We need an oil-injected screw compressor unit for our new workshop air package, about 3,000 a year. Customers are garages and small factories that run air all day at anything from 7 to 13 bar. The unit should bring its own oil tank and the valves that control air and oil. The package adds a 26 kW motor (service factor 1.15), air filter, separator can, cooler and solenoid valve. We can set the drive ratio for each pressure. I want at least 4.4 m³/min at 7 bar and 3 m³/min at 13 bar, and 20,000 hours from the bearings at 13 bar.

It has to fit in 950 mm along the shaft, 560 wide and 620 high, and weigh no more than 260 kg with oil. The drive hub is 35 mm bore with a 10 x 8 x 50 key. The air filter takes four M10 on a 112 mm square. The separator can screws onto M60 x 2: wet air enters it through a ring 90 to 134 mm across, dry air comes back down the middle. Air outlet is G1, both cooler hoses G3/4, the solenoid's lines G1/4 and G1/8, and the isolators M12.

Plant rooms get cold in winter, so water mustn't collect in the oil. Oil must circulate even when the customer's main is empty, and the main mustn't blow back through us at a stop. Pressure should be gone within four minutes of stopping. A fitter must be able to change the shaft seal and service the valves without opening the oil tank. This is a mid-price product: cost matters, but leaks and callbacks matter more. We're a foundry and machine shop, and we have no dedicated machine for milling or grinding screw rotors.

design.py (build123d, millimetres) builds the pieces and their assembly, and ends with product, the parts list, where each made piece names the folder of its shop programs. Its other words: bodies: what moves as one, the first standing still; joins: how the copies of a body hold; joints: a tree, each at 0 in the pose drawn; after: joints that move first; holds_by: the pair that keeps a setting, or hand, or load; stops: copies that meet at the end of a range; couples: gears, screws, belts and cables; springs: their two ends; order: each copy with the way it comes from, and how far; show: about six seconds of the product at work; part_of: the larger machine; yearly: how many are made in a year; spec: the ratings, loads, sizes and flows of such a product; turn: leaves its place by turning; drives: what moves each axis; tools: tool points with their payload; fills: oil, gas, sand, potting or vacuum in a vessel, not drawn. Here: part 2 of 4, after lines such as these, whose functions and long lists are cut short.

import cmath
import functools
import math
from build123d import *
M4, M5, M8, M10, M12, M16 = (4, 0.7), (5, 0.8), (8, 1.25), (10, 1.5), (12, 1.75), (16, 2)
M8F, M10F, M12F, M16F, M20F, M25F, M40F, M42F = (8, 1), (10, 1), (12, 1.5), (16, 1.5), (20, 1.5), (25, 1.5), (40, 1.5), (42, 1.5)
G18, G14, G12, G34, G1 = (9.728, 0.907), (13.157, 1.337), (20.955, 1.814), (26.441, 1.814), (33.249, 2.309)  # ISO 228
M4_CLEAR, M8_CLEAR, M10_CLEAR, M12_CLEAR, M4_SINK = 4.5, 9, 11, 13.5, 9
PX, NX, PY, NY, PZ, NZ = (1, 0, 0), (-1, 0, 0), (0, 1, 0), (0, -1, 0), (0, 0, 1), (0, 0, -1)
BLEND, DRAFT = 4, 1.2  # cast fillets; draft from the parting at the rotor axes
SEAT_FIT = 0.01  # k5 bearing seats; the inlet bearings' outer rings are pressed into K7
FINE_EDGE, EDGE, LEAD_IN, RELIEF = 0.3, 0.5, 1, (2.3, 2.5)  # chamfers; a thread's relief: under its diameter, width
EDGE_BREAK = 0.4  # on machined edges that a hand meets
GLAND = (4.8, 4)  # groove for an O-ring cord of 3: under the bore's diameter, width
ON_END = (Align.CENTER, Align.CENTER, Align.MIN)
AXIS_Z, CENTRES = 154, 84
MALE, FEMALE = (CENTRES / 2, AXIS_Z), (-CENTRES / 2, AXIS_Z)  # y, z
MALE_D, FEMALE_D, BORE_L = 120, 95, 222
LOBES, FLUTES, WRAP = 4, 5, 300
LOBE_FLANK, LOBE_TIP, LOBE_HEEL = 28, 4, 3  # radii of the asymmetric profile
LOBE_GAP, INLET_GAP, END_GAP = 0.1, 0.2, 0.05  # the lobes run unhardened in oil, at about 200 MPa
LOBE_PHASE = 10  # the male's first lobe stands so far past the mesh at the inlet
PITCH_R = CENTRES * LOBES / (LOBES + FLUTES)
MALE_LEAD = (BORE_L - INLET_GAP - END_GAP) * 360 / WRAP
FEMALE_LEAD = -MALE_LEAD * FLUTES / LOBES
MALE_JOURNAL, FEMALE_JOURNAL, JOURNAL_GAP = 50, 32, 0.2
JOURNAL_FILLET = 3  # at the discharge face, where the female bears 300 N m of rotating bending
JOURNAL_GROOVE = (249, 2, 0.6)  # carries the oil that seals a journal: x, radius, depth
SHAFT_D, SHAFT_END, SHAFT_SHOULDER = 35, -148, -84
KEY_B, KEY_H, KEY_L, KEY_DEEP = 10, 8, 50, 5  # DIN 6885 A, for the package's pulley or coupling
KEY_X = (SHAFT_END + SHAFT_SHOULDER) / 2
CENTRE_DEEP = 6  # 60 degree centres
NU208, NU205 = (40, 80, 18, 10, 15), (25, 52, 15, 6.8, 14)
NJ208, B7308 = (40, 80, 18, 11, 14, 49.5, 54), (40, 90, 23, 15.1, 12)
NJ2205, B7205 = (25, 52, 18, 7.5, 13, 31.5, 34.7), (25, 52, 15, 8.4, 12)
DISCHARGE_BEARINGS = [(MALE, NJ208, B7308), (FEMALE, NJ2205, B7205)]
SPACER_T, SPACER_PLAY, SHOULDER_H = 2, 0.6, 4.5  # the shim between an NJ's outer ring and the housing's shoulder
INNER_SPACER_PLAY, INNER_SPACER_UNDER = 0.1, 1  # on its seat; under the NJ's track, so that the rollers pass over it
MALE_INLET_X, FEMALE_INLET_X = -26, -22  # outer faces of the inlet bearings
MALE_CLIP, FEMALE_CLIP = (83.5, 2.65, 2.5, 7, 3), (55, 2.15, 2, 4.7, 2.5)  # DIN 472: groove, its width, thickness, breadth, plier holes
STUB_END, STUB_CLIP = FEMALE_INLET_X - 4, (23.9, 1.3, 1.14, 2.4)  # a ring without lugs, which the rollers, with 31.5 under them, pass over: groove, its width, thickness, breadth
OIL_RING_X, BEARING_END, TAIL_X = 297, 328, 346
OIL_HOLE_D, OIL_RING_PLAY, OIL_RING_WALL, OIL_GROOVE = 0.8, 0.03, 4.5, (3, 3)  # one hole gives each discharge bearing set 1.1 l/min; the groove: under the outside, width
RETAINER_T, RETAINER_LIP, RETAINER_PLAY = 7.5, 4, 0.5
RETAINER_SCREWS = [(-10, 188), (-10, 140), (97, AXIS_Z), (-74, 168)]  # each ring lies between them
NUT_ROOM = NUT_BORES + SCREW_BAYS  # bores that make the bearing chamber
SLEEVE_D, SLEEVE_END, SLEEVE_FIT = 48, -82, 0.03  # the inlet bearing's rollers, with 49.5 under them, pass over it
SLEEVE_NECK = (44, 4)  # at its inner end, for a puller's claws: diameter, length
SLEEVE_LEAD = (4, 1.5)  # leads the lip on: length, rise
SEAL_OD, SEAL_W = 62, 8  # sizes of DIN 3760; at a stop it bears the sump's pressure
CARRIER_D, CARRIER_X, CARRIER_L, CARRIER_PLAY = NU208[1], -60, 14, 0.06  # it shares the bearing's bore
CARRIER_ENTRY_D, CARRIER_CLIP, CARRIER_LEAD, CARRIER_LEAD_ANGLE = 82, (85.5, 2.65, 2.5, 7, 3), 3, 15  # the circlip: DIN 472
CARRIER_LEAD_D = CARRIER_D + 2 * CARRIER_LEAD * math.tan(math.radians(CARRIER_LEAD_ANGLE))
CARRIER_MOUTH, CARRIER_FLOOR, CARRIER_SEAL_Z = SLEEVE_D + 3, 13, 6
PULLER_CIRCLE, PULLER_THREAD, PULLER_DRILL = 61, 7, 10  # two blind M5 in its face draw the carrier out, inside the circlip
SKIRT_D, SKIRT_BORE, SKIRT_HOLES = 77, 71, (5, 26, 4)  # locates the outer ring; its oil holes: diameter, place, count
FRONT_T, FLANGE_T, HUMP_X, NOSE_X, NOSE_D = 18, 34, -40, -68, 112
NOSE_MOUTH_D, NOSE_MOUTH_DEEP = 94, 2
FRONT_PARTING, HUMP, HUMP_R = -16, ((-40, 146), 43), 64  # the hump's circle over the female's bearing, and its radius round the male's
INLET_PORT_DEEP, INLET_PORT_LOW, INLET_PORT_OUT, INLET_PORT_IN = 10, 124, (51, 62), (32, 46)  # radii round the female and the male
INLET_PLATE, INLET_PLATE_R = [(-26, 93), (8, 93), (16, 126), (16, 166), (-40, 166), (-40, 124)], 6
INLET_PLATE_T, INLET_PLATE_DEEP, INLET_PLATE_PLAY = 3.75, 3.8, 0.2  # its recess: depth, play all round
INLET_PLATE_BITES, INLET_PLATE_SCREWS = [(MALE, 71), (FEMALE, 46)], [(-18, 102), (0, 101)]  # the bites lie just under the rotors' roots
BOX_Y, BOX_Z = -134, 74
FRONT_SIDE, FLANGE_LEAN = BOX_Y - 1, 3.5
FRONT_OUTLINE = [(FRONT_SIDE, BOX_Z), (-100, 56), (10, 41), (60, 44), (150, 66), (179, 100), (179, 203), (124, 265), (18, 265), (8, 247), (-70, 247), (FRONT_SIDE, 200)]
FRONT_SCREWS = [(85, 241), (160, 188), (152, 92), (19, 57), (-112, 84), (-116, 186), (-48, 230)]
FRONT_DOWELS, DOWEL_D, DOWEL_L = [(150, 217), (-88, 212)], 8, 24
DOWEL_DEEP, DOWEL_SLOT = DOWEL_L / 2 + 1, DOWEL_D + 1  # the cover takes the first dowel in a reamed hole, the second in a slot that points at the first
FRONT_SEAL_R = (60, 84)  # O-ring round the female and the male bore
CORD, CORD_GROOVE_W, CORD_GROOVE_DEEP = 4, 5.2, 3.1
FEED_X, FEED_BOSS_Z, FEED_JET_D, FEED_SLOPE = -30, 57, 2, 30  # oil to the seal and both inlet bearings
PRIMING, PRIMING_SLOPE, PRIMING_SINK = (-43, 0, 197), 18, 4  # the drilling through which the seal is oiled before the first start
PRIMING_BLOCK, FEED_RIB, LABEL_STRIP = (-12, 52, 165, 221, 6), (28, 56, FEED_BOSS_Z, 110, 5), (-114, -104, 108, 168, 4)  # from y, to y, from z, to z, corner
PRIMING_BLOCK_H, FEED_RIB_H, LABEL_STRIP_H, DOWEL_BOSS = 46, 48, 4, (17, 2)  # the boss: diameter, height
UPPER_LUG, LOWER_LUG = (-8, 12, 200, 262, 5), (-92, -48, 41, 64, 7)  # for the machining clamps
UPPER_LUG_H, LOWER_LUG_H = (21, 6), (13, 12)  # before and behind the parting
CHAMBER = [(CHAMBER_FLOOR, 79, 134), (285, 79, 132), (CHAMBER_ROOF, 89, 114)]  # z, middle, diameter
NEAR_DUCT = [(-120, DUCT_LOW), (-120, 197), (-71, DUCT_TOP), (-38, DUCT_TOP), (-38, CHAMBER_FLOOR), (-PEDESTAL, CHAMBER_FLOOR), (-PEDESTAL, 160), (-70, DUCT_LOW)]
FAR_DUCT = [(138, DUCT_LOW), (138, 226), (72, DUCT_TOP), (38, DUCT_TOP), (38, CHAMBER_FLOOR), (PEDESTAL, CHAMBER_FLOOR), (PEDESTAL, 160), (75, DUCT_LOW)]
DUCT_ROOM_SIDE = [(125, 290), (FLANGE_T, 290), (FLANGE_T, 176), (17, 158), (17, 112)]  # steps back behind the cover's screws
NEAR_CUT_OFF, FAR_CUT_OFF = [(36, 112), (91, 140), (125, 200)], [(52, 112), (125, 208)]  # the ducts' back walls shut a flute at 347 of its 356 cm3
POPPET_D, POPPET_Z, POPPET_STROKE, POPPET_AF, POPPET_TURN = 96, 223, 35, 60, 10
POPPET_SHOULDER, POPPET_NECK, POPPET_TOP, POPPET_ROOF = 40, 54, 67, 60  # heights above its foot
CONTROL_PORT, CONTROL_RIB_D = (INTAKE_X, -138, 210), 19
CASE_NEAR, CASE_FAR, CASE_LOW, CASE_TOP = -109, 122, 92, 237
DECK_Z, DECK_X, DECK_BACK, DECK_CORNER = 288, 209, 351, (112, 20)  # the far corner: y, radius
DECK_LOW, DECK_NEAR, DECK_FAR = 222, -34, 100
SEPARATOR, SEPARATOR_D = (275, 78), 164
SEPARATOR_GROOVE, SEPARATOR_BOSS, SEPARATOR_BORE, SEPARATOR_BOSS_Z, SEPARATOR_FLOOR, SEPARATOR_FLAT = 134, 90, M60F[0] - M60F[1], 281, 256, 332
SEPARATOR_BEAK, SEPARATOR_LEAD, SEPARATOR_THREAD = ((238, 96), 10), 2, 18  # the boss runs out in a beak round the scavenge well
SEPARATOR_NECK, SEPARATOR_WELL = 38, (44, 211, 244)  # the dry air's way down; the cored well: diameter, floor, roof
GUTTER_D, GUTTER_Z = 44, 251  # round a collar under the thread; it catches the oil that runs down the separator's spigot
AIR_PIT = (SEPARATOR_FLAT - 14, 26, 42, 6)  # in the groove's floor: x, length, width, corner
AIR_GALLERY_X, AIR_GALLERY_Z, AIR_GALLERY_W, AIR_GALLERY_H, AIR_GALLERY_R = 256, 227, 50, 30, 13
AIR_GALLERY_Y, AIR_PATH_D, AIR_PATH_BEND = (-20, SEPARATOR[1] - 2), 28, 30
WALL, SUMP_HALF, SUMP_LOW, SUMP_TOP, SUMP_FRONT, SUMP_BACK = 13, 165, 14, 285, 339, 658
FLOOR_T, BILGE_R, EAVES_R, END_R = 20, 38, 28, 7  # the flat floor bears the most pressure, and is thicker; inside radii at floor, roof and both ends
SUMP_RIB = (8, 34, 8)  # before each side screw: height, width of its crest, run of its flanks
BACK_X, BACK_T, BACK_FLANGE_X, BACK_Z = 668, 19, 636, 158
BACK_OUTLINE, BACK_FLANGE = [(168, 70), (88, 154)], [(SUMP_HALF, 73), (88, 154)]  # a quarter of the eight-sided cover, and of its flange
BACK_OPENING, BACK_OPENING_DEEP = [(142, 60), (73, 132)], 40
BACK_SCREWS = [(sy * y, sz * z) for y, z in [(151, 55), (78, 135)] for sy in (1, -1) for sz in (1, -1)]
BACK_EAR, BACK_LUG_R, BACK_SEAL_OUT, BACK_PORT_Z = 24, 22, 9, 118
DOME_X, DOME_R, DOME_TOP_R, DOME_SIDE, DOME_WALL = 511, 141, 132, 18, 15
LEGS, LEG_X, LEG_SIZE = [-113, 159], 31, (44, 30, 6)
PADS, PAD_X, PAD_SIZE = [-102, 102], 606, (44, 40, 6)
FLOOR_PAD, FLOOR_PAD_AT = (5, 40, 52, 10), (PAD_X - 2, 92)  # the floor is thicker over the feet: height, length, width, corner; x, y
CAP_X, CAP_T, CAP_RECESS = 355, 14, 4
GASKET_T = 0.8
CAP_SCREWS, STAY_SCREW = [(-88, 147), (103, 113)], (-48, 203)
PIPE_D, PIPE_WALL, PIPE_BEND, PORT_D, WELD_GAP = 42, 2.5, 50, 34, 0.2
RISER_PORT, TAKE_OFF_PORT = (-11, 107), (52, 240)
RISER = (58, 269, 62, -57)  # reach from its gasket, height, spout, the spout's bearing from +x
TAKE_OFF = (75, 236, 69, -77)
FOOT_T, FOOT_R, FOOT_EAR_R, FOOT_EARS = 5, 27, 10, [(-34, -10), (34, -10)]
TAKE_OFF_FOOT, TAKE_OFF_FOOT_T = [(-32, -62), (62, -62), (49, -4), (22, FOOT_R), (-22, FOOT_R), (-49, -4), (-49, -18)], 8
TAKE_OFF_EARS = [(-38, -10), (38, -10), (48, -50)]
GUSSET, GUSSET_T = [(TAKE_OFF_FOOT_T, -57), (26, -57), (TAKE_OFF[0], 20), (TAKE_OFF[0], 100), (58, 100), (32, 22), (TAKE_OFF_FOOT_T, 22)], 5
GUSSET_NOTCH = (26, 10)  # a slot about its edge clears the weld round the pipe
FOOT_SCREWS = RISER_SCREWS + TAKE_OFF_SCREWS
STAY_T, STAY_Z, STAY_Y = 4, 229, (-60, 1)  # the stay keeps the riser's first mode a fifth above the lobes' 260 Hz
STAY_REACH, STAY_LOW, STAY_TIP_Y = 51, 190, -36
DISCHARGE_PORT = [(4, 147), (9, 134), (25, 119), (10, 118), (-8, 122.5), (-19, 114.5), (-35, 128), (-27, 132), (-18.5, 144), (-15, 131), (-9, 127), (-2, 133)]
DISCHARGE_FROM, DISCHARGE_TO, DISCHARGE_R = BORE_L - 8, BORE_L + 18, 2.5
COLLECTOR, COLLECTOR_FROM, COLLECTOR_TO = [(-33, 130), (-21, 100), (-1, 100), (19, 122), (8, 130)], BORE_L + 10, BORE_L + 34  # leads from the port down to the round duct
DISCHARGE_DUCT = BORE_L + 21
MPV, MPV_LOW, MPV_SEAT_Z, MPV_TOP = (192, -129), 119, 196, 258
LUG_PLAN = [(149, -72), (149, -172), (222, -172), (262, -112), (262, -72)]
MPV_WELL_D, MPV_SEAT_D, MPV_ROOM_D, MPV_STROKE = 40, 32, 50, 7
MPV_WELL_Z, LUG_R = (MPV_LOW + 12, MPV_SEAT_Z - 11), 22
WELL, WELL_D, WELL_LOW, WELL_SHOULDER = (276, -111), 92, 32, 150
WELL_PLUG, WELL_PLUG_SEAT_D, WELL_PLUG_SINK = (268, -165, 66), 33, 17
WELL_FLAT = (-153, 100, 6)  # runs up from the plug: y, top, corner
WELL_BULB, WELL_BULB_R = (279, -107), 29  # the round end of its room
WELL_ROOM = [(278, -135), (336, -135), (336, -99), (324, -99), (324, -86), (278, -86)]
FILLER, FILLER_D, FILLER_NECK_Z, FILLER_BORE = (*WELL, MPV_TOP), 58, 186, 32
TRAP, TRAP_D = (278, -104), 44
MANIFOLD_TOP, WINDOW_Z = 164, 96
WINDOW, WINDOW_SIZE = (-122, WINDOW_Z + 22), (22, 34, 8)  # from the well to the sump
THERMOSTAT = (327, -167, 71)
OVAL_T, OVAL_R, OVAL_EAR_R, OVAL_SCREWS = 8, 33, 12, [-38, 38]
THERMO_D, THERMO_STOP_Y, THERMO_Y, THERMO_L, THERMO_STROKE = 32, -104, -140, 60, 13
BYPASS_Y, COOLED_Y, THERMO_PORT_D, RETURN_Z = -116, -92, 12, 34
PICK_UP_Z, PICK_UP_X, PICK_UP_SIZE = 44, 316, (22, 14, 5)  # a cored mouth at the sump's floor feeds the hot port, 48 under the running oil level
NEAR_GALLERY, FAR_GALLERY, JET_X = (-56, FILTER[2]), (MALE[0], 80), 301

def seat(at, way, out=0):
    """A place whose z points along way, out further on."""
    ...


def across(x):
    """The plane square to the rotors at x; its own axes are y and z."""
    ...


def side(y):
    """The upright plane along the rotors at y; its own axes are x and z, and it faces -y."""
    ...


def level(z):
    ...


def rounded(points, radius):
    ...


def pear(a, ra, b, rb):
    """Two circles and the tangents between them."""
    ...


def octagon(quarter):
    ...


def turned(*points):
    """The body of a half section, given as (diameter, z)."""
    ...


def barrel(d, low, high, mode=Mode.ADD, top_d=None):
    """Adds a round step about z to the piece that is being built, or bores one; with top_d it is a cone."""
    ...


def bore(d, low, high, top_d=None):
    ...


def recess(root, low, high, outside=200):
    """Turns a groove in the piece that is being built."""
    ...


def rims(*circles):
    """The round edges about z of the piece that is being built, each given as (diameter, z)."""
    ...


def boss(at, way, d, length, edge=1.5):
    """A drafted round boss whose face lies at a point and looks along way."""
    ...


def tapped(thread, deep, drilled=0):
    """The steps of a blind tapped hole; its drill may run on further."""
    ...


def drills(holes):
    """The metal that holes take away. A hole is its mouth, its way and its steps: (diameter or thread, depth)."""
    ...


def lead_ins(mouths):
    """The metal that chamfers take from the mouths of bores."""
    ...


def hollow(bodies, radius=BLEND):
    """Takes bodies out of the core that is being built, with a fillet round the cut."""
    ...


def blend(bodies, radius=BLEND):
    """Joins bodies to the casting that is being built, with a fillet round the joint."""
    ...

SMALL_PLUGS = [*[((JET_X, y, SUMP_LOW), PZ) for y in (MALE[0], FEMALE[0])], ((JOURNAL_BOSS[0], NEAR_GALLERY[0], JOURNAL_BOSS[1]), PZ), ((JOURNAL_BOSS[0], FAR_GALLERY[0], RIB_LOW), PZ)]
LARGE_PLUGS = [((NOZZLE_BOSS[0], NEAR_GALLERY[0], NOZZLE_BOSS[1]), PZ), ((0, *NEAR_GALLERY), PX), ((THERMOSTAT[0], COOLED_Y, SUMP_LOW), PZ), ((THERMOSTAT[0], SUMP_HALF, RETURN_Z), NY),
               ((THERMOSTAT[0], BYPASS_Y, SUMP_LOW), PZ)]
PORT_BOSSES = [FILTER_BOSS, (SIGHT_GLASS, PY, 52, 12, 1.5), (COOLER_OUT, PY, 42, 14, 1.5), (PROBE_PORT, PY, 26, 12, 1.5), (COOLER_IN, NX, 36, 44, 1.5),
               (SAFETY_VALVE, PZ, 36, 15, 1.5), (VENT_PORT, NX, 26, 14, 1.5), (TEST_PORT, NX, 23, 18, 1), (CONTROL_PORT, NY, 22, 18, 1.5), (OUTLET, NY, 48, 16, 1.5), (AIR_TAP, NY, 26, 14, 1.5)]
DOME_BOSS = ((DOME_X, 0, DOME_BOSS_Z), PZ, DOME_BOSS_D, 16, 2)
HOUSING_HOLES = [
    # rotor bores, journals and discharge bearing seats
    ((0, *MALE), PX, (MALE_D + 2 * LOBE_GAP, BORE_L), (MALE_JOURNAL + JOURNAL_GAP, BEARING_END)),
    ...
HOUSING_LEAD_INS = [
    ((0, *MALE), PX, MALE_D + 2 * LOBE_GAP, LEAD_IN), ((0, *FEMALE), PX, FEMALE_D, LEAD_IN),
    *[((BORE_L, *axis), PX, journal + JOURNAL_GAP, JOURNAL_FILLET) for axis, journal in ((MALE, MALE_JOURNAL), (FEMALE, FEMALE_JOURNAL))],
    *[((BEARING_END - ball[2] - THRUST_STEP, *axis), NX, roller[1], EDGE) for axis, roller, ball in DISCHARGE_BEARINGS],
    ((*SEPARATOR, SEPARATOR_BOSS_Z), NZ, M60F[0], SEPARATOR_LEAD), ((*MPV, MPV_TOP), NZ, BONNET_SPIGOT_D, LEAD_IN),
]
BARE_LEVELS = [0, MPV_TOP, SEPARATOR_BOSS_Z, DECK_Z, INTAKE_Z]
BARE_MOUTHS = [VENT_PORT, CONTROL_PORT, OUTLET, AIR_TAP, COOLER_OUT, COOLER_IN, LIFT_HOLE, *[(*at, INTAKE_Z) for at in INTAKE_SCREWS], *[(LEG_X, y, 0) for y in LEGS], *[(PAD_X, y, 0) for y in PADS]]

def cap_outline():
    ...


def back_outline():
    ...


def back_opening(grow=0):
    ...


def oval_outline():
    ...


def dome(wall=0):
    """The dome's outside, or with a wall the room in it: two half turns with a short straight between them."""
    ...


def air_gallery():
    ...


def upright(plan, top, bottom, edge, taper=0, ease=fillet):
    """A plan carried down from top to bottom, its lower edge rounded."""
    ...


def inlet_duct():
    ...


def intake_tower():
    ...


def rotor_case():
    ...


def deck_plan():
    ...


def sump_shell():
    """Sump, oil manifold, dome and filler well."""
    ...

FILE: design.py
def valve_lug():
    """Carries the minimum pressure valve and its gallery."""
    with BuildPart() as lug:
        extrude(level(MPV_LOW) * rounded(LUG_PLAN, LUG_R), MPV_TOP - MPV_LOW, dir=PZ, taper=3)
        fillet(lug.faces().sort_by(Axis.Z)[0].edges(), 6)
    return lug.part


def front_flange():
    thin = FLANGE_T - FLANGE_LEAN
    with BuildPart() as flange:
        with BuildSketch(side(0)):  # its back is drafted both ways from the parting
            with BuildLine():
                Polyline((thin, 0), (0, 0), (0, 2 * AXIS_Z), (thin, 2 * AXIS_Z))
                ThreePointArc((thin, 0), (FLANGE_T, AXIS_Z), (thin, 2 * AXIS_Z))
            make_face()
        extrude(amount=200, both=True)
        extrude(across(0) * rounded(FRONT_OUTLINE, 6), FLANGE_T + 1, dir=PX, mode=Mode.INTERSECT)
        fillet(flange.faces().sort_by(Axis.X)[-1].edges(), BLEND)
    return flange.part


def back_face():
    return across(BACK_X) * Pos(0, BACK_Z) * rounded(octagon(BACK_FLANGE), 8)


def back_flange():
    with BuildPart() as flange:
        extrude(back_face(), BACK_X - BACK_FLANGE_X, dir=NX)
        fillet(flange.faces().sort_by(Axis.X)[0].edges(), 6)
    return flange.part


def oval_pad():
    return side(THERMOSTAT[1]) * Pos(THERMOSTAT[0], THERMOSTAT[2]) * oval_outline()


def foot(x, y, size, high, draft):
    with BuildPart() as body:
        with BuildSketch():
            with Locations((x, y)):
                RectangleRounded(*size)
        extrude(amount=high, taper=-draft)
        fillet(body.faces().sort_by(Axis.Z)[-1].edges(), 3)
    return body.part


@functools.cache
def housing_skin():
    """The casting's outside, solid, at its finished faces."""
    with BuildPart() as skin:
        add(inlet_duct())
        blend(rotor_case(), 6)
        blend(intake_tower(), 5)
        blend(sump_shell())
        blend(valve_lug(), 3.5)
        blend(upright(deck_plan(), DECK_Z, DECK_LOW, BLEND, taper=-DRAFT), 2.5)
        blend(back_flange(), 2.5)
        blend(front_flange(), 2)
        # bosses of the ports
        blend([*[boss(*port) for port in PORT_BOSSES], boss(LARGE_PLUGS[0][0], NZ, 33, 30, edge=3), *[boss(at, NZ, 20, 26) for at, _ in SMALL_PLUGS[:2]]], 3)
        blend([boss(SMALL_PLUGS[2][0], NZ, 30, 45, edge=3), extrude(oval_pad(), 16, dir=PY, mode=Mode.PRIVATE)], 2)
        blend(boss(*DOME_BOSS), 6)
        # legs and pads
        blend(foot(LEG_X, LEGS[0], LEG_SIZE, BOX_Z + 8, 1.8), 3)
        blend(foot(LEG_X, LEGS[1], LEG_SIZE, CASE_LOW, 1.8), 2)
        blend([foot(PAD_X, y, PAD_SIZE, SUMP_LOW + 4, 5) for y in PADS], 3)
    return skin.part


def sump_room():
    """The sump's inside across the rotors; a rib runs forward from each side screw."""
    inside, (high, crest, run) = SUMP_HALF - WALL - 1, SUMP_RIB
    ribs = [(y, BACK_Z + z + way * out) for z in (BACK_SCREWS[1][1], BACK_SCREWS[0][1])
            for y, way, out in ((inside, -1, crest / 2 + run), (inside - high, -1, crest / 2), (inside - high, 1, crest / 2), (inside, 1, crest / 2 + run))]
    half = [(inside, SUMP_LOW + FLOOR_T), *ribs, (inside, SUMP_TOP - WALL + 1)]
    with BuildSketch() as room:
        Polygon(*half, *[(-y, z) for y, z in reversed(half)], align=None)
        fillet(room.vertices().filter_by_position(Axis.Y, ribs[0][1] - 1, ribs[-1][1] + 1), 8)
        fillet(room.vertices().group_by(Axis.Y)[0], BILGE_R)
        fillet(room.vertices().group_by(Axis.Y)[-1], EAVES_R)
    return room.sketch


def sump_core():
    (high, *plan), mouth = FLOOR_PAD, SUMP_FRONT + WALL + END_R + 1
    with BuildSketch() as pick_up:
        with Locations((BYPASS_Y, PICK_UP_Z)):
            RectangleRounded(*PICK_UP_SIZE)
    with BuildPart() as core:
        extrude(across(SUMP_FRONT + WALL) * sump_room(), BACK_FLANGE_X + 1 - SUMP_FRONT - WALL, dir=PX)
        for way in (-1, 1):
            with BuildSketch(level(SUMP_LOW + FLOOR_T + high)):
                with Locations((FLOOR_PAD_AT[0], way * FLOOR_PAD_AT[1])):
                    RectangleRounded(*plan)
            extrude(amount=-12, taper=-62, mode=Mode.SUBTRACT)
        fillet(core.faces().filter_by(Axis.X).edges(), END_R)
        blend(prism(Pos(0, BACK_Z) * back_opening(), BACK_X, BACK_OPENING_DEEP, 3, taper=0))
        with BuildSketch(across(CAP_X)):  # the bearing cap's pad
            add(cap_outline())
        extrude(amount=-4, taper=-60, mode=Mode.SUBTRACT)
        add(dome(DOME_WALL))
        add(prism(pick_up.sketch, mouth, mouth - PICK_UP_X, 3, taper=0))
    return core.part


def valve_chamber(ease):
    with BuildPart() as chamber:
        for z, x, d in CHAMBER:
            with BuildSketch(level(z)):
                with Locations((x, 0)):
                    Circle(d / 2)
        loft(ruled=True)
        ease(chamber.faces().filter_by(Plane.XY).edges(), 3)
    return chamber.part


def duct_room(section, cut_off):
    with BuildPart() as room:
        with BuildSketch(across(0)):
            add(rounded(section, 6))
        extrude(amount=160)
        with BuildSketch(side(0)):
            add(rounded(DUCT_ROOM_SIDE + cut_off, 8))
        extrude(amount=160, both=True, mode=Mode.INTERSECT)
        fillet(room.edges(Select.NEW), BLEND)
    return room.part


def intake_core(ease):
    with BuildPart() as core:
        add([duct_room(NEAR_DUCT, NEAR_CUT_OFF), duct_room(FAR_DUCT, FAR_CUT_OFF)])  # one on each side of the valve's pedestal
        hollow(seat(CONTROL_PORT, PY) * Cylinder(CONTROL_RIB_D / 2, -2 * CONTROL_PORT[1], mode=Mode.PRIVATE), 3)
        add(valve_chamber(ease))
    return core.part


def discharge_core(ease):
    with BuildPart() as port:
        extrude(across(DISCHARGE_FROM) * rounded(DISCHARGE_PORT, DISCHARGE_R), DISCHARGE_TO - DISCHARGE_FROM, dir=PX)
        ease(port.faces().sort_by(Axis.X)[-1].edges(), 2)
    with BuildPart() as core:
        with BuildSketch(across(COLLECTOR_FROM)):
            add(rounded(COLLECTOR, 5))
        extrude(amount=COLLECTOR_TO - COLLECTOR_FROM)
        ease(core.faces().filter_by(Axis.X).edges(), BLEND)
        add(port.part)
        add(prism(Pos(RISER_PORT) * Face(Wire.make_circle(PORT_D / 2)), CAP_X, CAP_X - DISCHARGE_DUCT, BLEND, taper=0, ease=ease))
    return core.part


def separator_groove_core(ease):
    with BuildSketch() as spigot:
        with Locations(SEPARATOR):
            Circle(SEPARATOR_BOSS / 2)
        add(pear(SEPARATOR, 0.4 * SEPARATOR_BOSS, *SEPARATOR_BEAK))
    with BuildSketch() as groove:
        with Locations(SEPARATOR):
            Circle(SEPARATOR_GROOVE / 2)
        with Locations((SEPARATOR_FLAT + 20, SEPARATOR[1])):
            Rectangle(40, SEPARATOR_D, mode=Mode.SUBTRACT)
        fillet(groove.vertices().group_by(Axis.X)[-1], 20)
    with BuildSketch() as pit:  # takes the air from the take-off port
        with Locations((AIR_PIT[0], TAKE_OFF_PORT[0])):
            RectangleRounded(*AIR_PIT[1:])
        add(spigot.sketch, mode=Mode.SUBTRACT)
    with BuildPart() as core:
        extrude(level(DECK_Z) * groove.sketch, DECK_Z - SEPARATOR_BOSS_Z, dir=NZ)
        add(upright(groove.sketch - spigot.sketch, SEPARATOR_BOSS_Z, SEPARATOR_FLOOR, 3, ease=ease))
        add(upright(pit.sketch, SEPARATOR_FLOOR + 5, TAKE_OFF_PORT[1] - PORT_D / 2 - 1, 3, ease=ease))
    return core.part


def round_core(at, d, low, high, ease):
    with BuildPart() as core:
        with BuildSketch(level(low)):
            with Locations(at):
                Circle(d / 2)
        extrude(amount=high - low)
        ease(core.edges().filter_by(GeomType.CIRCLE), BLEND)
    return core.part


def air_core(ease):
    with BuildPart() as core:
        with BuildSketch(side(AIR_GALLERY_Y[0])):
            with Locations((AIR_GALLERY_X, AIR_GALLERY_Z)):
                RectangleRounded(AIR_GALLERY_W, AIR_GALLERY_H, AIR_GALLERY_R)
        extrude(amount=AIR_GALLERY_Y[0] - AIR_GALLERY_Y[1])
        ease(core.faces().filter_by(Axis.Y).edges(), 6)
        add(round_core(SEPARATOR, *SEPARATOR_WELL, ease))
        add(air_gallery())
        add(round_core(MPV, MPV_WELL_D, *MPV_WELL_Z, ease))
    return core.part


def well_core(ease):
    with BuildPart() as core:
        with BuildSketch(mode=Mode.PRIVATE) as plan:
            Polygon(*WELL_ROOM, align=None)
            with Locations(WELL_BULB):
                Circle(WELL_BULB_R)
            fillet(plan.vertices().filter_by_position(Axis.X, THERMOSTAT[0] - 10, SUMP_FRONT), 5)
        add(upright(plan.sketch, MANIFOLD_TOP - WALL, WINDOW_Z, BLEND, ease=ease))
        ease(core.faces().sort_by(Axis.Z)[-1].edges(), BLEND)
        add(round_core(TRAP, TRAP_D, WELL_LOW + 12, WINDOW_Z + 12, ease))  # traps water and dirt
        add(round_core(WELL, FILLER_BORE, WELL_SHOULDER - 12, FILLER[2] - 16, ease))
        with BuildSketch(across(THERMOSTAT[0])):  # window to the sump
            with Locations(WINDOW):
                RectangleRounded(*WINDOW_SIZE)
        extrude(amount=SUMP_FRONT + WALL + 2 - THERMOSTAT[0])
    return core.part


def housing_cores(ease=fillet):
    """The cored rooms; ease takes the corners off the ends of the small ones."""
    return [sump_core(), intake_core(ease), discharge_core(ease), separator_groove_core(ease), air_core(ease), well_core(ease)]


def well_flat():
    """The corners of the flat over the well's plug, as (x, z)."""
    (x, _, z), half, top = WELL_PLUG, WELL_PLUG_SEAT_D / 2 - 1, WELL_FLAT[1]
    return [(x - half, z - WELL_FLAT[2]), (x + half, z - WELL_FLAT[2]), (x + half, top), (x - half, top)]


def level_faces(body, z):
    return body.faces().filter_by(Plane.XY).filter_by_position(Axis.Z, z - 0.1, z + 0.1)


def burr(face):
    """What is broken off the rim of a face that looks up."""
    with BuildPart() as rim:
        slab = extrude(Pos(Z=EDGE_BREAK) * Face(face.outer_wire().offset_2d(EDGE_BREAK)), 4 * EDGE_BREAK, dir=NZ)
        chamfer(rim.faces().sort_by(Axis.Z)[-1].edges(), 3 * EDGE_BREAK)
    return slab - rim.part


def make_housing():
    with BuildPart() as housing:
        add(housing_skin())
        for core in housing_cores():
            add(core, mode=Mode.SUBTRACT)
        feet, lug, spigot, (deck,), (tower,) = [level_faces(housing.part, z) for z in BARE_LEVELS]
        chamfer((feet + lug + spigot + deck.inner_wires()).edges(), EDGE_BREAK)
        add([burr(deck), burr(tower)], mode=Mode.SUBTRACT)
        with BuildSketch(side(WELL_FLAT[0])):
            add(rounded(well_flat(), WELL_FLAT[2]))
        extrude(amount=WELL_PLUG_SINK, mode=Mode.SUBTRACT)
        add(drills(HOUSING_HOLES), mode=Mode.SUBTRACT)
        add(lead_ins(HOUSING_LEAD_INS + [(at, way, size[0], EDGE) for at, way, (size, _), *_ in HOUSING_HOLES if at in BARE_MOUTHS]), mode=Mode.SUBTRACT)
        with BuildSketch(level(GUTTER_Z)):  # the oil gutter under the separator
            with Locations(SEPARATOR):
                Circle(SEPARATOR_BORE / 2)
                Circle(GUTTER_D / 2, mode=Mode.SUBTRACT)
        extrude(amount=SEPARATOR_BOSS_Z - GUTTER_Z, mode=Mode.SUBTRACT)
    return housing.part


# ---------------------------------------------------------------- covers

def clipped_seat(bearing, clip, deep):
    """The steps of a bore that holds an outer ring between a circlip and its floor."""
    _, outside, wide, *_ = bearing
    return (outside, deep - wide - clip[1]), (clip[0], deep - wide), (outside, deep)


def sloping(through, degrees, back):
    """Mouth and way of a drilling that falls toward the far side; it starts so far back from a point on it."""
    way = Vector(PY).rotate(Axis.X, -degrees)
    return tuple(Vector(through) - way * back), tuple(way)


FRONT_PLUGS = [((FEED_X, MALE[0], FEED_BOSS_Z), PZ), sloping((FEED_X, *HUMP[0]), FEED_SLOPE, HUMP[1]), sloping(PRIMING, PRIMING_SLOPE, 13)]
FEED_HOLES = [
    ((0, *FAR_GALLERY), NX, (6, 20), (FEED_JET_D, -FEED_X)),
    (*FRONT_PLUGS[0], *tapped(M8F, 10), (5, 64)),
    (*FRONT_PLUGS[1], (M8F, 10), (M8F[0] - M8F[1], 56), (6.8, 137)),  # across the female's room, down to the male's feed
    (*FRONT_PLUGS[2], *tapped(M8F, 10 + PRIMING_SINK), (4, 54)),
]
INLET_PLATE_HOLES = [((-INLET_PLATE_DEEP, *at), NX, *tapped(M4, 8, 10)) for at in INLET_PLATE_SCREWS]
FRONT_HOLES = [
    ((0, *MALE), NX, *clipped_seat(NU208, MALE_CLIP, -MALE_INLET_X)[:2], (CARRIER_D, -CARRIER_X), (CARRIER_CLIP[0], CARRIER_CLIP[1] - CARRIER_X), (CARRIER_ENTRY_D, -NOSE_X)),
    ((0, *FEMALE), NX, *clipped_seat(NU205, FEMALE_CLIP, -FEMALE_INLET_X), (NU205[1] - 9, 33)),
    *[((0, *at), NX, (M12_CLEAR, FRONT_T), (20, FRONT_T + 4)) for at in FRONT_SCREWS],
    *[((0, *at), NX, (DOWEL_D, DOWEL_DEEP), (5, FRONT_T + 3)) for at in FRONT_DOWELS],
    *FEED_HOLES,
    *INLET_PLATE_HOLES,
]
FRONT_LEAD_INS = [((0, *MALE), NX, NU208[1], LEAD_IN), ((0, *FEMALE), NX, NU205[1], LEAD_IN)]  # for the outer rings, which the land behind guides over the circlip's groove


def front_seal_line(grow=0):
    return pear(FEMALE, FRONT_SEAL_R[0] + grow, MALE, FRONT_SEAL_R[1] + grow)


def prism(outline, x, length, edge, taper=2, ease=fillet):
    """An outline across the rotors, standing out from x toward the drive end, drafted and rounded."""
    with BuildPart() as body:
        extrude(across(x) * outline, length, dir=NX, taper=taper)
        ease(body.faces().sort_by(Axis.X)[0].edges(), edge)
    return body.part


def parted(outline, front, back, edge, taper):
    """An outline drafted both ways from the cover's parting."""
    with BuildPart() as body:
        add(prism(outline, FRONT_PARTING, front, edge, taper))
        extrude(across(FRONT_PARTING) * outline, back, dir=PX, taper=taper)
    return body.part


def slab(y0, y1, z0, z1, radius):
    return rounded([(y0, z0), (y1, z0), (y1, z1), (y0, z1)], radius)


def front_cover_skin(joint_x=0):
    """The casting's outside, solid."""
    with BuildPart() as skin:
        add(parted(rounded(FRONT_OUTLINE, 6), FRONT_T + FRONT_PARTING, joint_x - FRONT_PARTING, 1.9, DRAFT))
        blend(prism(pear(*HUMP, MALE, HUMP_R), 4 - FRONT_T, 4 - FRONT_T - HUMP_X, 6), 6)
        blend(boss((NOSE_X, *MALE), NX, NOSE_D, HUMP_X - NOSE_X + 14, edge=2))
        blend(prism(slab(*PRIMING_BLOCK), FRONT_PARTING, PRIMING_BLOCK_H, 2), 3)
        blend(prism(slab(*FEED_RIB), FRONT_PARTING, FEED_RIB_H, 3, taper=DRAFT), 3)
        blend(parted(slab(*UPPER_LUG), *UPPER_LUG_H, 2, 2), 2.5)
        blend(parted(slab(*LOWER_LUG), *LOWER_LUG_H, 2, 2), 3)
        blend(prism(slab(*LABEL_STRIP), 1 - FRONT_T, LABEL_STRIP_H, 1), 1.5)
        blend([boss((-FRONT_T - DOWEL_BOSS[1], *at), NX, DOWEL_BOSS[0], 2 * DOWEL_BOSS[1], edge=1) for at in FRONT_DOWELS], 0.9)
    return skin.part


def inlet_port(joint_x=0):
    """The recess that lets air into the ends of the opening flutes. It lies under the hump, which backs it."""
    with BuildPart() as port:
        with BuildSketch(across(joint_x)) as plan:
            for (female_r, male_r), mode in ((INLET_PORT_OUT, Mode.ADD), (INLET_PORT_IN, Mode.SUBTRACT)):
                add(pear(FEMALE, female_r, MALE, male_r), mode=mode)
            with Locations((0, INLET_PORT_LOW)):
                Rectangle(300, 100, align=(Align.CENTER, Align.MAX), mode=Mode.SUBTRACT)
            fillet(plan.vertices().group_by(Axis.Y)[0], BLEND)
        extrude(amount=-joint_x - INLET_PORT_DEEP)
        draft(port.faces().filter_by(Axis.X, reverse=True), across(0), -2)
        fillet(port.faces().sort_by(Axis.X)[0].edges(), 3)
    return port.part


def dowel_slot():
    (y0, z0), (y1, z1) = FRONT_DOWELS
    with BuildSketch() as slot:
        with Locations((y1, z1)):
            SlotOverall(DOWEL_SLOT, DOWEL_D, rotation=math.degrees(math.atan2(z0 - z1, y0 - y1)))
    return slot.sketch


def inlet_plate_recess():
    with BuildSketch() as outline:
        add(rounded(INLET_PLATE, INLET_PLATE_R))
        offset(amount=INLET_PLATE_PLAY)
    return outline.sketch


def inlet_plate_blank():
    with BuildSketch() as blank:
        add(rounded(INLET_PLATE, INLET_PLATE_R))
        for at, d in INLET_PLATE_BITES:
            with Locations(at):
                Circle(d / 2, mode=Mode.SUBTRACT)
    return blank.sketch


def make_inlet_plate():
    with BuildPart() as plate:
        extrude(across(0) * inlet_plate_blank(), INLET_PLATE_T, dir=PX)
        with Locations(across(INLET_PLATE_T)):
            with Locations(*INLET_PLATE_SCREWS):
                CounterSinkHole(M4_CLEAR / 2, M4_SINK / 2, counter_sink_angle=90)
    return plate.part


def make_front_cover():
    with BuildPart() as cover:
        add(front_cover_skin())
        add(inlet_port(), mode=Mode.SUBTRACT)
        with BuildSketch(across(0)):
            add(front_seal_line(CORD_GROOVE_W / 2))
            add(front_seal_line(-CORD_GROOVE_W / 2), mode=Mode.SUBTRACT)
        extrude(amount=-CORD_GROOVE_DEEP, mode=Mode.SUBTRACT)
        extrude(across(0) * inlet_plate_recess(), INLET_PLATE_DEEP, dir=NX, mode=Mode.SUBTRACT)
        add(drills(FRONT_HOLES), mode=Mode.SUBTRACT)
        add(lead_ins(FRONT_LEAD_INS), mode=Mode.SUBTRACT)
        with BuildSketch(across(NOSE_X)):
            with Locations(MALE):
                Circle(NOSE_MOUTH_D / 2)
        extrude(amount=NOSE_MOUTH_DEEP, mode=Mode.SUBTRACT)
        chamfer(cover.faces(Select.LAST).filter_by(Axis.X).sort_by(Axis.X)[-1].inner_wires()[0].edges(), EDGE)
        with Locations(seat((CARRIER_X, *MALE), PX)):
            bore(CARRIER_LEAD_D, 0, CARRIER_LEAD, top_d=CARRIER_D)
        extrude(across(0) * dowel_slot(), DOWEL_DEEP, dir=NX, mode=Mode.SUBTRACT)
    return cover.part


BACK_HOLES = [((BACK_T, 0, BACK_PORT_Z), NX, (G14, BACK_T)), ((BACK_T, 0, -BACK_PORT_Z), NX, (G12, BACK_T)), *[((0, *at), PX, (M12_CLEAR, BACK_T)) for at in BACK_SCREWS]]


def make_sump_cover():
    with BuildPart() as cover:
        extrude(across(0) * back_outline(), BACK_T, dir=PX)
        chamfer(cover.faces().filter_by(Axis.X).edges(), EDGE_BREAK)
        with BuildSketch(across(0)):
            add(back_opening(BACK_SEAL_OUT + CORD_GROOVE_W / 2))
            add(back_opening(BACK_SEAL_OUT - CORD_GROOVE_W / 2), mode=Mode.SUBTRACT)
        extrude(amount=CORD_GROOVE_DEEP, mode=Mode.SUBTRACT)
        add(drills(BACK_HOLES), mode=Mode.SUBTRACT)
    return cover.part


def cap_face():
    with BuildSketch() as face:
        add(cap_outline())
        with Locations(*CAP_SCREWS, STAY_SCREW, *FOOT_SCREWS):
            Circle(M10_CLEAR / 2, mode=Mode.SUBTRACT)
        with Locations(RISER_PORT, TAKE_OFF_PORT):
            Circle(PORT_D / 2, mode=Mode.SUBTRACT)
    return face.sketch


def nut_room():
    with BuildSketch() as room:
        for at, d in NUT_ROOM:
            with Locations(at):
                Circle(d / 2)
    return room.sketch


def make_bearing_cap():
    with BuildPart() as cap:
        extrude(across(0) * cap_face(), CAP_T, dir=PX)
        extrude(across(0) * nut_room(), CAP_RECESS, dir=PX, mode=Mode.SUBTRACT)
    return cap.part


def make_cap_gasket():
    with BuildPart() as gasket:
        with BuildSketch(across(0)):
            add(cap_face())
            add(nut_room(), mode=Mode.SUBTRACT)
        extrude(amount=GASKET_T)
    return gasket.part


def oval_face():
    with BuildSketch() as face:
        add(oval_outline())
        with Locations(*[(0, z) for z in OVAL_SCREWS]):
            Circle(M10_CLEAR / 2, mode=Mode.SUBTRACT)
    return face.sketch


def make_oval_cover():
    with BuildPart() as cover:
        extrude(oval_face(), OVAL_T, dir=PZ)
    return cover.part


def make_oval_gasket():
    with BuildPart() as gasket:
        with BuildSketch():
            add(oval_face())
            Circle(THERMO_D / 2 + 0.5, mode=Mode.SUBTRACT)
        extrude(amount=GASKET_T)
    return gasket.part


# ---------------------------------------------------------------- rotors

def turn(degrees):
    return cmath.rect(1, math.radians(degrees))


@functools.cache
def male_lobe(steps=10):
    """Trailing flank, tip, leading flank and root fillet of one lobe, each as (point, normal), in complex numbers.
    The trailing flank is the path that the female's rounded edge sweeps."""
    def trailing(t):
        centre = (CENTRES - (FEMALE_D / 2 - LOBE_HEEL) * turn(t * LOBES / FLUTES)) * turn(t)
        normal = cmath.rect(1, cmath.phase(centre - PITCH_R * turn(t)))
        return centre - LOBE_HEEL * normal, normal

    def arc(centre, radius, start, end, count):
        return [(centre + radius * way, way) for way in (cmath.rect(1, start + (end - start) * k / count) for k in range(count + 1))]

    tip, low, high = MALE_D / 2 - LOBE_TIP, 0, 90
    for _ in range(40):  # where the flank meets the tip's rounding
        last = (low + high) / 2
        point, normal = trailing(last)
        low, high = (last, high) if abs(point - LOBE_TIP * normal) < tip else (low, last)
    upright_lobe = tip / (point - LOBE_TIP * normal)
    eye, root = MALE_D / 2 - LOBE_FLANK, CENTRES - FEMALE_D / 2 + LOBE_HEEL
    heel = cmath.rect(root, math.acos((root ** 2 + eye ** 2 - (LOBE_FLANK + LOBE_HEEL) ** 2) / (2 * root * eye)))
    return [[(p * upright_lobe, n * upright_lobe) for p, n in (trailing(last * (k / steps / 2) ** 2) for k in range(2 * steps + 1))],
            arc(tip, LOBE_TIP, cmath.phase(normal * upright_lobe), 0, 2 * steps),
            arc(eye, LOBE_FLANK, 0, cmath.phase(heel - eye), 2 * steps),
            arc(heel, -LOBE_HEEL, cmath.phase(heel - eye), cmath.phase(heel), steps // 2)]


def conjugate(point, normal):
    """The female's point that meets this point of the male: their common normal runs through the pitch point."""
    along = (point * normal.conjugate()).real
    t = -math.degrees(cmath.phase(point - normal * (along - math.sqrt(along ** 2 - abs(point) ** 2 + PITCH_R ** 2))))
    return ((point + LOBE_GAP * normal) * turn(t) - CENTRES) * turn(t * LOBES / FLUTES)

def screw_body(curves, count, way, lead):
    """A helical body along x from the curves of one lobe or flute, which repeat the way round that is given."""
    def spot(point, k):
        point *= turn(way * (360 * k / count + LOBE_PHASE * LOBES / count))
        return INLET_GAP, -point.real, point.imag

    first, last = curves[0][0], curves[-1][-1]
    with BuildLine() as section:
        for k in range(count):
            for curve in curves:
                Spline(*[spot(p, k) for p in curve])
            ThreePointArc(spot(last, k), spot(last * cmath.sqrt(first * turn(way * 360 / count) / last), k), spot(first, k + 1))
    length = BORE_L - INLET_GAP - END_GAP
    return Solid.extrude_linear_with_rotation(Face(section.wire()), (INLET_GAP, 0, 0), (length, 0, 0), 360 * length / lead)


def discharge_end(journal, bearing):
    """Half section of a rotor's sealing journal, bearing seat and nut thread."""
    bore, shoulder = bearing[0], OIL_RING_X - bearing[2]
    return [(0, BORE_L - END_GAP), (journal, BORE_L - END_GAP), (journal, shoulder - 0.5), (journal - 1, shoulder), (bore + SEAT_FIT, shoulder), (bore + SEAT_FIT, BEARING_END - 3),
            (bore - 2.4, BEARING_END - 3), (bore - 2.4, BEARING_END + 1), (bore, BEARING_END + 1), (bore, TAIL_X - 1.5), (bore - 3, TAIL_X), (0, TAIL_X)]


def drive_end():
    """Half section of the male rotor's shaft end, and of the seat for sleeve and inlet bearing."""
    bore, shoulder = NU208[0] + SEAT_FIT, MALE_INLET_X + NU208[2]
    return [(0, SHAFT_END), (SHAFT_D - 3, SHAFT_END), (SHAFT_D, SHAFT_END + 1.5), (SHAFT_D, SHAFT_SHOULDER), (bore - 2, SHAFT_SHOULDER), (bore, SHAFT_SHOULDER + 2),
            (bore, shoulder), (MALE_JOURNAL, shoulder), (MALE_JOURNAL, INLET_GAP), (0, INLET_GAP)]


def stub_end():
    """Half section of the female rotor's inlet bearing seat, with the groove for its circlip."""
    bore, shoulder, end = NU205[0] + SEAT_FIT, FEMALE_INLET_X + NU205[2], STUB_END
    groove, slot, *_ = STUB_CLIP
    return [(0, end), (bore - 1, end), (bore, end + 0.5), (bore, FEMALE_INLET_X - slot), (groove, FEMALE_INLET_X - slot), (groove, FEMALE_INLET_X), (bore, FEMALE_INLET_X),
            (bore, shoulder), (FEMALE_JOURNAL - 1, shoulder), (FEMALE_JOURNAL - 1, INLET_GAP), (0, INLET_GAP)]


def discharge_shaft(journal, bearing):
    """The discharge end along x, with the fillet at its root and the journal's round oil groove."""
    (x, radius, deep), face, root = JOURNAL_GROOVE, BORE_L - END_GAP, journal + 2 * JOURNAL_FILLET + 2
    with BuildPart() as shaft:
        add(turned(*discharge_end(journal, bearing)))
        barrel(root, face - JOURNAL_FILLET, face)
        fillet(rims((journal, face)), JOURNAL_FILLET)
        with Locations((0, 0, x)):
            Torus(journal / 2 + radius - deep, radius, mode=Mode.SUBTRACT)
    return seat((0, 0, 0), PX) * shaft.part


def centre_holes(start):
    cone = turned((0, 0), (2 * CENTRE_DEEP * math.tan(math.radians(30)), 0), (0, CENTRE_DEEP))
    return [seat((start, 0, 0), PX) * cone, seat((TAIL_X, 0, 0), NX) * cone]


def make_male_rotor():
    with BuildPart() as rotor:
        add(seat((0, 0, 0), PX) * turned(*drive_end()))
        with BuildSketch(side(-SHAFT_D / 2)):
            with Locations((KEY_X, 0)):
                SlotOverall(KEY_L, KEY_B)
        extrude(amount=-KEY_DEEP, mode=Mode.SUBTRACT)
        add(screw_body([[p for p, _ in curve] for curve in male_lobe()], LOBES, 1, MALE_LEAD))
        add(discharge_shaft(MALE_JOURNAL, NJ208))
        add(centre_holes(SHAFT_END), mode=Mode.SUBTRACT)
    return rotor.part


def make_female_rotor():
    with BuildPart() as rotor:
        add(seat((0, 0, 0), PX) * turned(*stub_end()))
        add(screw_body([[conjugate(*p) for p in curve] for curve in male_lobe()], FLUTES, -1, FEMALE_LEAD))
        add(discharge_shaft(FEMALE_JOURNAL, NJ2205))
        add(centre_holes(STUB_END), mode=Mode.SUBTRACT)
    return rotor.part


def oil_ring(roller, ball):
    """Stands between two outer rings, and meters oil from its groove to both bearings. It is ground to suit the measured stack, for RETAINER_NIP."""
    outside, wide, middle = roller[1] - OIL_RING_PLAY, BEARING_END - ball[2] - OIL_RING_X, JET_X - OIL_RING_X
    under, groove = OIL_GROOVE
    with BuildPart() as ring:
        barrel(outside, 0, wide)
        bore(roller[1] - 2 * OIL_RING_WALL, 0, wide)
        recess(outside - under, middle - groove / 2, middle + groove / 2)
        with Locations(seat((0, 0, middle), PX)):
            Cylinder(OIL_HOLE_D / 2, outside, align=ON_END, mode=Mode.SUBTRACT)
    return ring.part


def make_male_oil_ring():
    return oil_ring(NJ208, B7308)


def make_female_oil_ring():
    return oil_ring(NJ2205, B7205)


def spacer(roller):
    """Lies before the roller bearing's outer ring, which lifts out by hand. It is ground so that the NJ's rib stops the rotor
    END_GAP - END_FLOAT off the wall, and is gauged before the ball bearing goes on."""
    with BuildPart() as ring:
        with BuildSketch():
            Circle((roller[1] - SPACER_PLAY) / 2)
            Circle(roller[1] / 2 - SHOULDER_H, mode=Mode.SUBTRACT)
        extrude(amount=SPACER_T)
    return ring.part


def make_male_spacer():
    return spacer(NJ208)


def make_female_spacer():
    return spacer(NJ2205)


def inner_spacer(roller, ball):
    """Stands between two inner rings. It is ground to suit the oil ring and the bearings' measured stand-out, for END_FLOAT with the nut tight."""
    inside, *_, track, _ = roller
    wide = BEARING_END - ball[2] - OIL_RING_X
    with BuildPart() as ring:
        barrel(track - INNER_SPACER_UNDER, 0, wide)
        bore(inside + INNER_SPACER_PLAY, 0, wide)
    return ring.part


def make_male_inner_spacer():
    return inner_spacer(NJ208, B7308)


def make_female_inner_spacer():
    return inner_spacer(NJ2205, B7205)


def make_bearing_retainer():
    with BuildPart() as retainer:
        with BuildSketch(across(0)):
            add(nut_room())
            offset(amount=-RETAINER_PLAY)
            for at, _, ball in DISCHARGE_BEARINGS:
                with Locations(at):
                    Circle(ball[1] / 2 - RETAINER_LIP, mode=Mode.SUBTRACT)
            with Locations(*RETAINER_SCREWS):
                Circle(M8_CLEAR / 2, mode=Mode.SUBTRACT)
        extrude(amount=RETAINER_T)
    return retainer.part


def make_seal_sleeve():
    inside, length, (lead, rise) = NU208[0] + SEAT_FIT - SLEEVE_FIT, MALE_INLET_X - SLEEVE_END, SLEEVE_LEAD
    with BuildPart() as sleeve:
        barrel(SLEEVE_D - 2 * rise, 0, lead, top_d=SLEEVE_D)
        barrel(SLEEVE_D, lead, length)
        recess(SLEEVE_NECK[0], length - SLEEVE_NECK[1], length)
        fillet(rims((SLEEVE_NECK[0], length - SLEEVE_NECK[1])), EDGE)
        bore(inside, 0, length)
        bore(inside, length - LEAD_IN, length, top_d=inside + LEAD_IN)
    return sleeve.part


def skirt_holes():
    d, z, count = SKIRT_HOLES
    ways = [Vector(PX).rotate(Axis.Z, 360 * k / count) for k in range(count)]
    return [(tuple(Vector(0, 0, z) - way * SKIRT_D / 2), tuple(way), (d, SKIRT_D - SKIRT_BORE)) for way in ways]


def puller_holes():
    return [((way * PULLER_CIRCLE / 2, 0, 0), PZ, *tapped(M5, PULLER_THREAD, PULLER_DRILL)) for way in (1, -1)]


def make_seal_carrier():
    """Holds the lip seal; its skirt locates the inlet bearing's outer ring."""
    outside, length, seat_end = CARRIER_D - CARRIER_PLAY, MALE_INLET_X - CARRIER_X, CARRIER_FLOOR + SEAL_W + EDGE
    with BuildPart() as carrier:
        barrel(outside, 0, CARRIER_L)
        chamfer(rims((outside, CARRIER_L)), LEAD_IN)
        barrel(SKIRT_D, CARRIER_L, length)
        recess(CARRIER_D - GLAND[0], CARRIER_SEAL_Z - GLAND[1] / 2, CARRIER_SEAL_Z + GLAND[1] / 2)
        bore(CARRIER_MOUTH, 0, CARRIER_FLOOR)
        bore(SEAL_OD, CARRIER_FLOOR, seat_end)
        bore(SKIRT_BORE, seat_end, length)
        chamfer(rims((SEAL_OD, seat_end)), EDGE)
        add(drills(skirt_holes() + puller_holes()), mode=Mode.SUBTRACT)
    return carrier.part


# ---------------------------------------------------------------- pipes

def pipe(reach, height, spout, bearing):
    mouth = (reach + spout * math.cos(math.radians(bearing)), spout * math.sin(math.radians(bearing)), height)
    with BuildPart() as tube:
        with BuildLine():
            FilletPolyline((0, 0, 0), (reach, 0, 0), (reach, 0, height), mouth, radius=PIPE_BEND)
        with BuildSketch(Plane.YZ):
            Circle(PIPE_D / 2)
            Circle(PIPE_D / 2 - PIPE_WALL, mode=Mode.SUBTRACT)
        sweep()
    return tube.part


def make_riser():
    return pipe(*RISER)


def make_take_off_pipe():
    return pipe(*TAKE_OFF)


def foot_face(opening):
    with BuildSketch() as face:
        for ear in FOOT_EARS:
            add(pear((0, 0), FOOT_R, ear, FOOT_EAR_R))
        Circle(opening / 2, mode=Mode.SUBTRACT)
        with Locations(*FOOT_EARS):
            Circle(M10_CLEAR / 2, mode=Mode.SUBTRACT)
    return face.sketch


def make_pipe_foot():
    with BuildPart() as foot:
        extrude(across(0) * foot_face(PIPE_D + WELD_GAP), FOOT_T, dir=PX)
    return foot.part


def make_pipe_gasket():
    with BuildPart() as gasket:
        extrude(across(0) * foot_face(PIPE_D - 2 * PIPE_WALL), GASKET_T, dir=PX)
    return gasket.part


def take_off_face(opening):
    with BuildSketch() as face:
        add(rounded(TAKE_OFF_FOOT, FOOT_EAR_R))
        Circle(opening / 2, mode=Mode.SUBTRACT)
        with Locations(*TAKE_OFF_EARS):
            Circle(M10_CLEAR / 2, mode=Mode.SUBTRACT)
    return face.sketch


def make_take_off_foot():
    with BuildPart() as foot:
        extrude(across(0) * take_off_face(PIPE_D + WELD_GAP), TAKE_OFF_FOOT_T, dir=PX)
    return foot.part


def make_take_off_gasket():
    with BuildPart() as gasket:
        extrude(across(0) * take_off_face(PIPE_D - 2 * PIPE_WALL), GASKET_T, dir=PX)
    return gasket.part


def make_gusset():
    """Stands on the take-off pipe's foot, and is welded along the side of the pipe's upright."""
    with BuildPart() as gusset:
        with BuildSketch():
            Polygon(*GUSSET, align=None)
            with Locations((TAKE_OFF_FOOT_T, 0)):
                SlotOverall(*GUSSET_NOTCH, rotation=90, mode=Mode.SUBTRACT)
        extrude(amount=GUSSET_T)
    return gusset.part


def make_riser_stay():
    near, far = STAY_Y
    with BuildPart() as stay:
        with BuildSketch(side(far)) as angle:
            Polygon((0, STAY_LOW), (STAY_T, STAY_LOW), (STAY_T, STAY_Z - STAY_T), (STAY_REACH, STAY_Z - STAY_T), (STAY_REACH, STAY_Z), (0, STAY_Z), align=None)
            fillet(angle.vertices().sort_by_distance((0, STAY_Z))[0], 2 * STAY_T)
            fillet(angle.vertices().sort_by_distance((STAY_T, STAY_Z - STAY_T))[0], STAY_T)
        extrude(amount=far - near)
        with BuildSketch(level(STAY_Z)):
            Polygon((3 * STAY_T, near), (STAY_REACH, near), (STAY_REACH, STAY_TIP_Y), align=None)
            with Locations((GASKET_T + RISER[0], RISER_PORT[0])):
                Circle((PIPE_D + WELD_GAP) / 2)
        extrude(amount=-STAY_T, mode=Mode.SUBTRACT)
        add(drills([((0, *STAY_SCREW), PX, (M10_CLEAR, STAY_T))]), mode=Mode.SUBTRACT)
    return stay.part


# ---------------------------------------------------------------- valves

def pin_holes(circle, d, deep, z):
    return [((way * circle / 2, 0, z), NZ, (d, deep)) for way in (1, -1)]


def poppet_cone(z):
    """The diameter of the poppet's cone at a height."""
    return POPPET_D - 2 * (z - POPPET_SHOULDER)
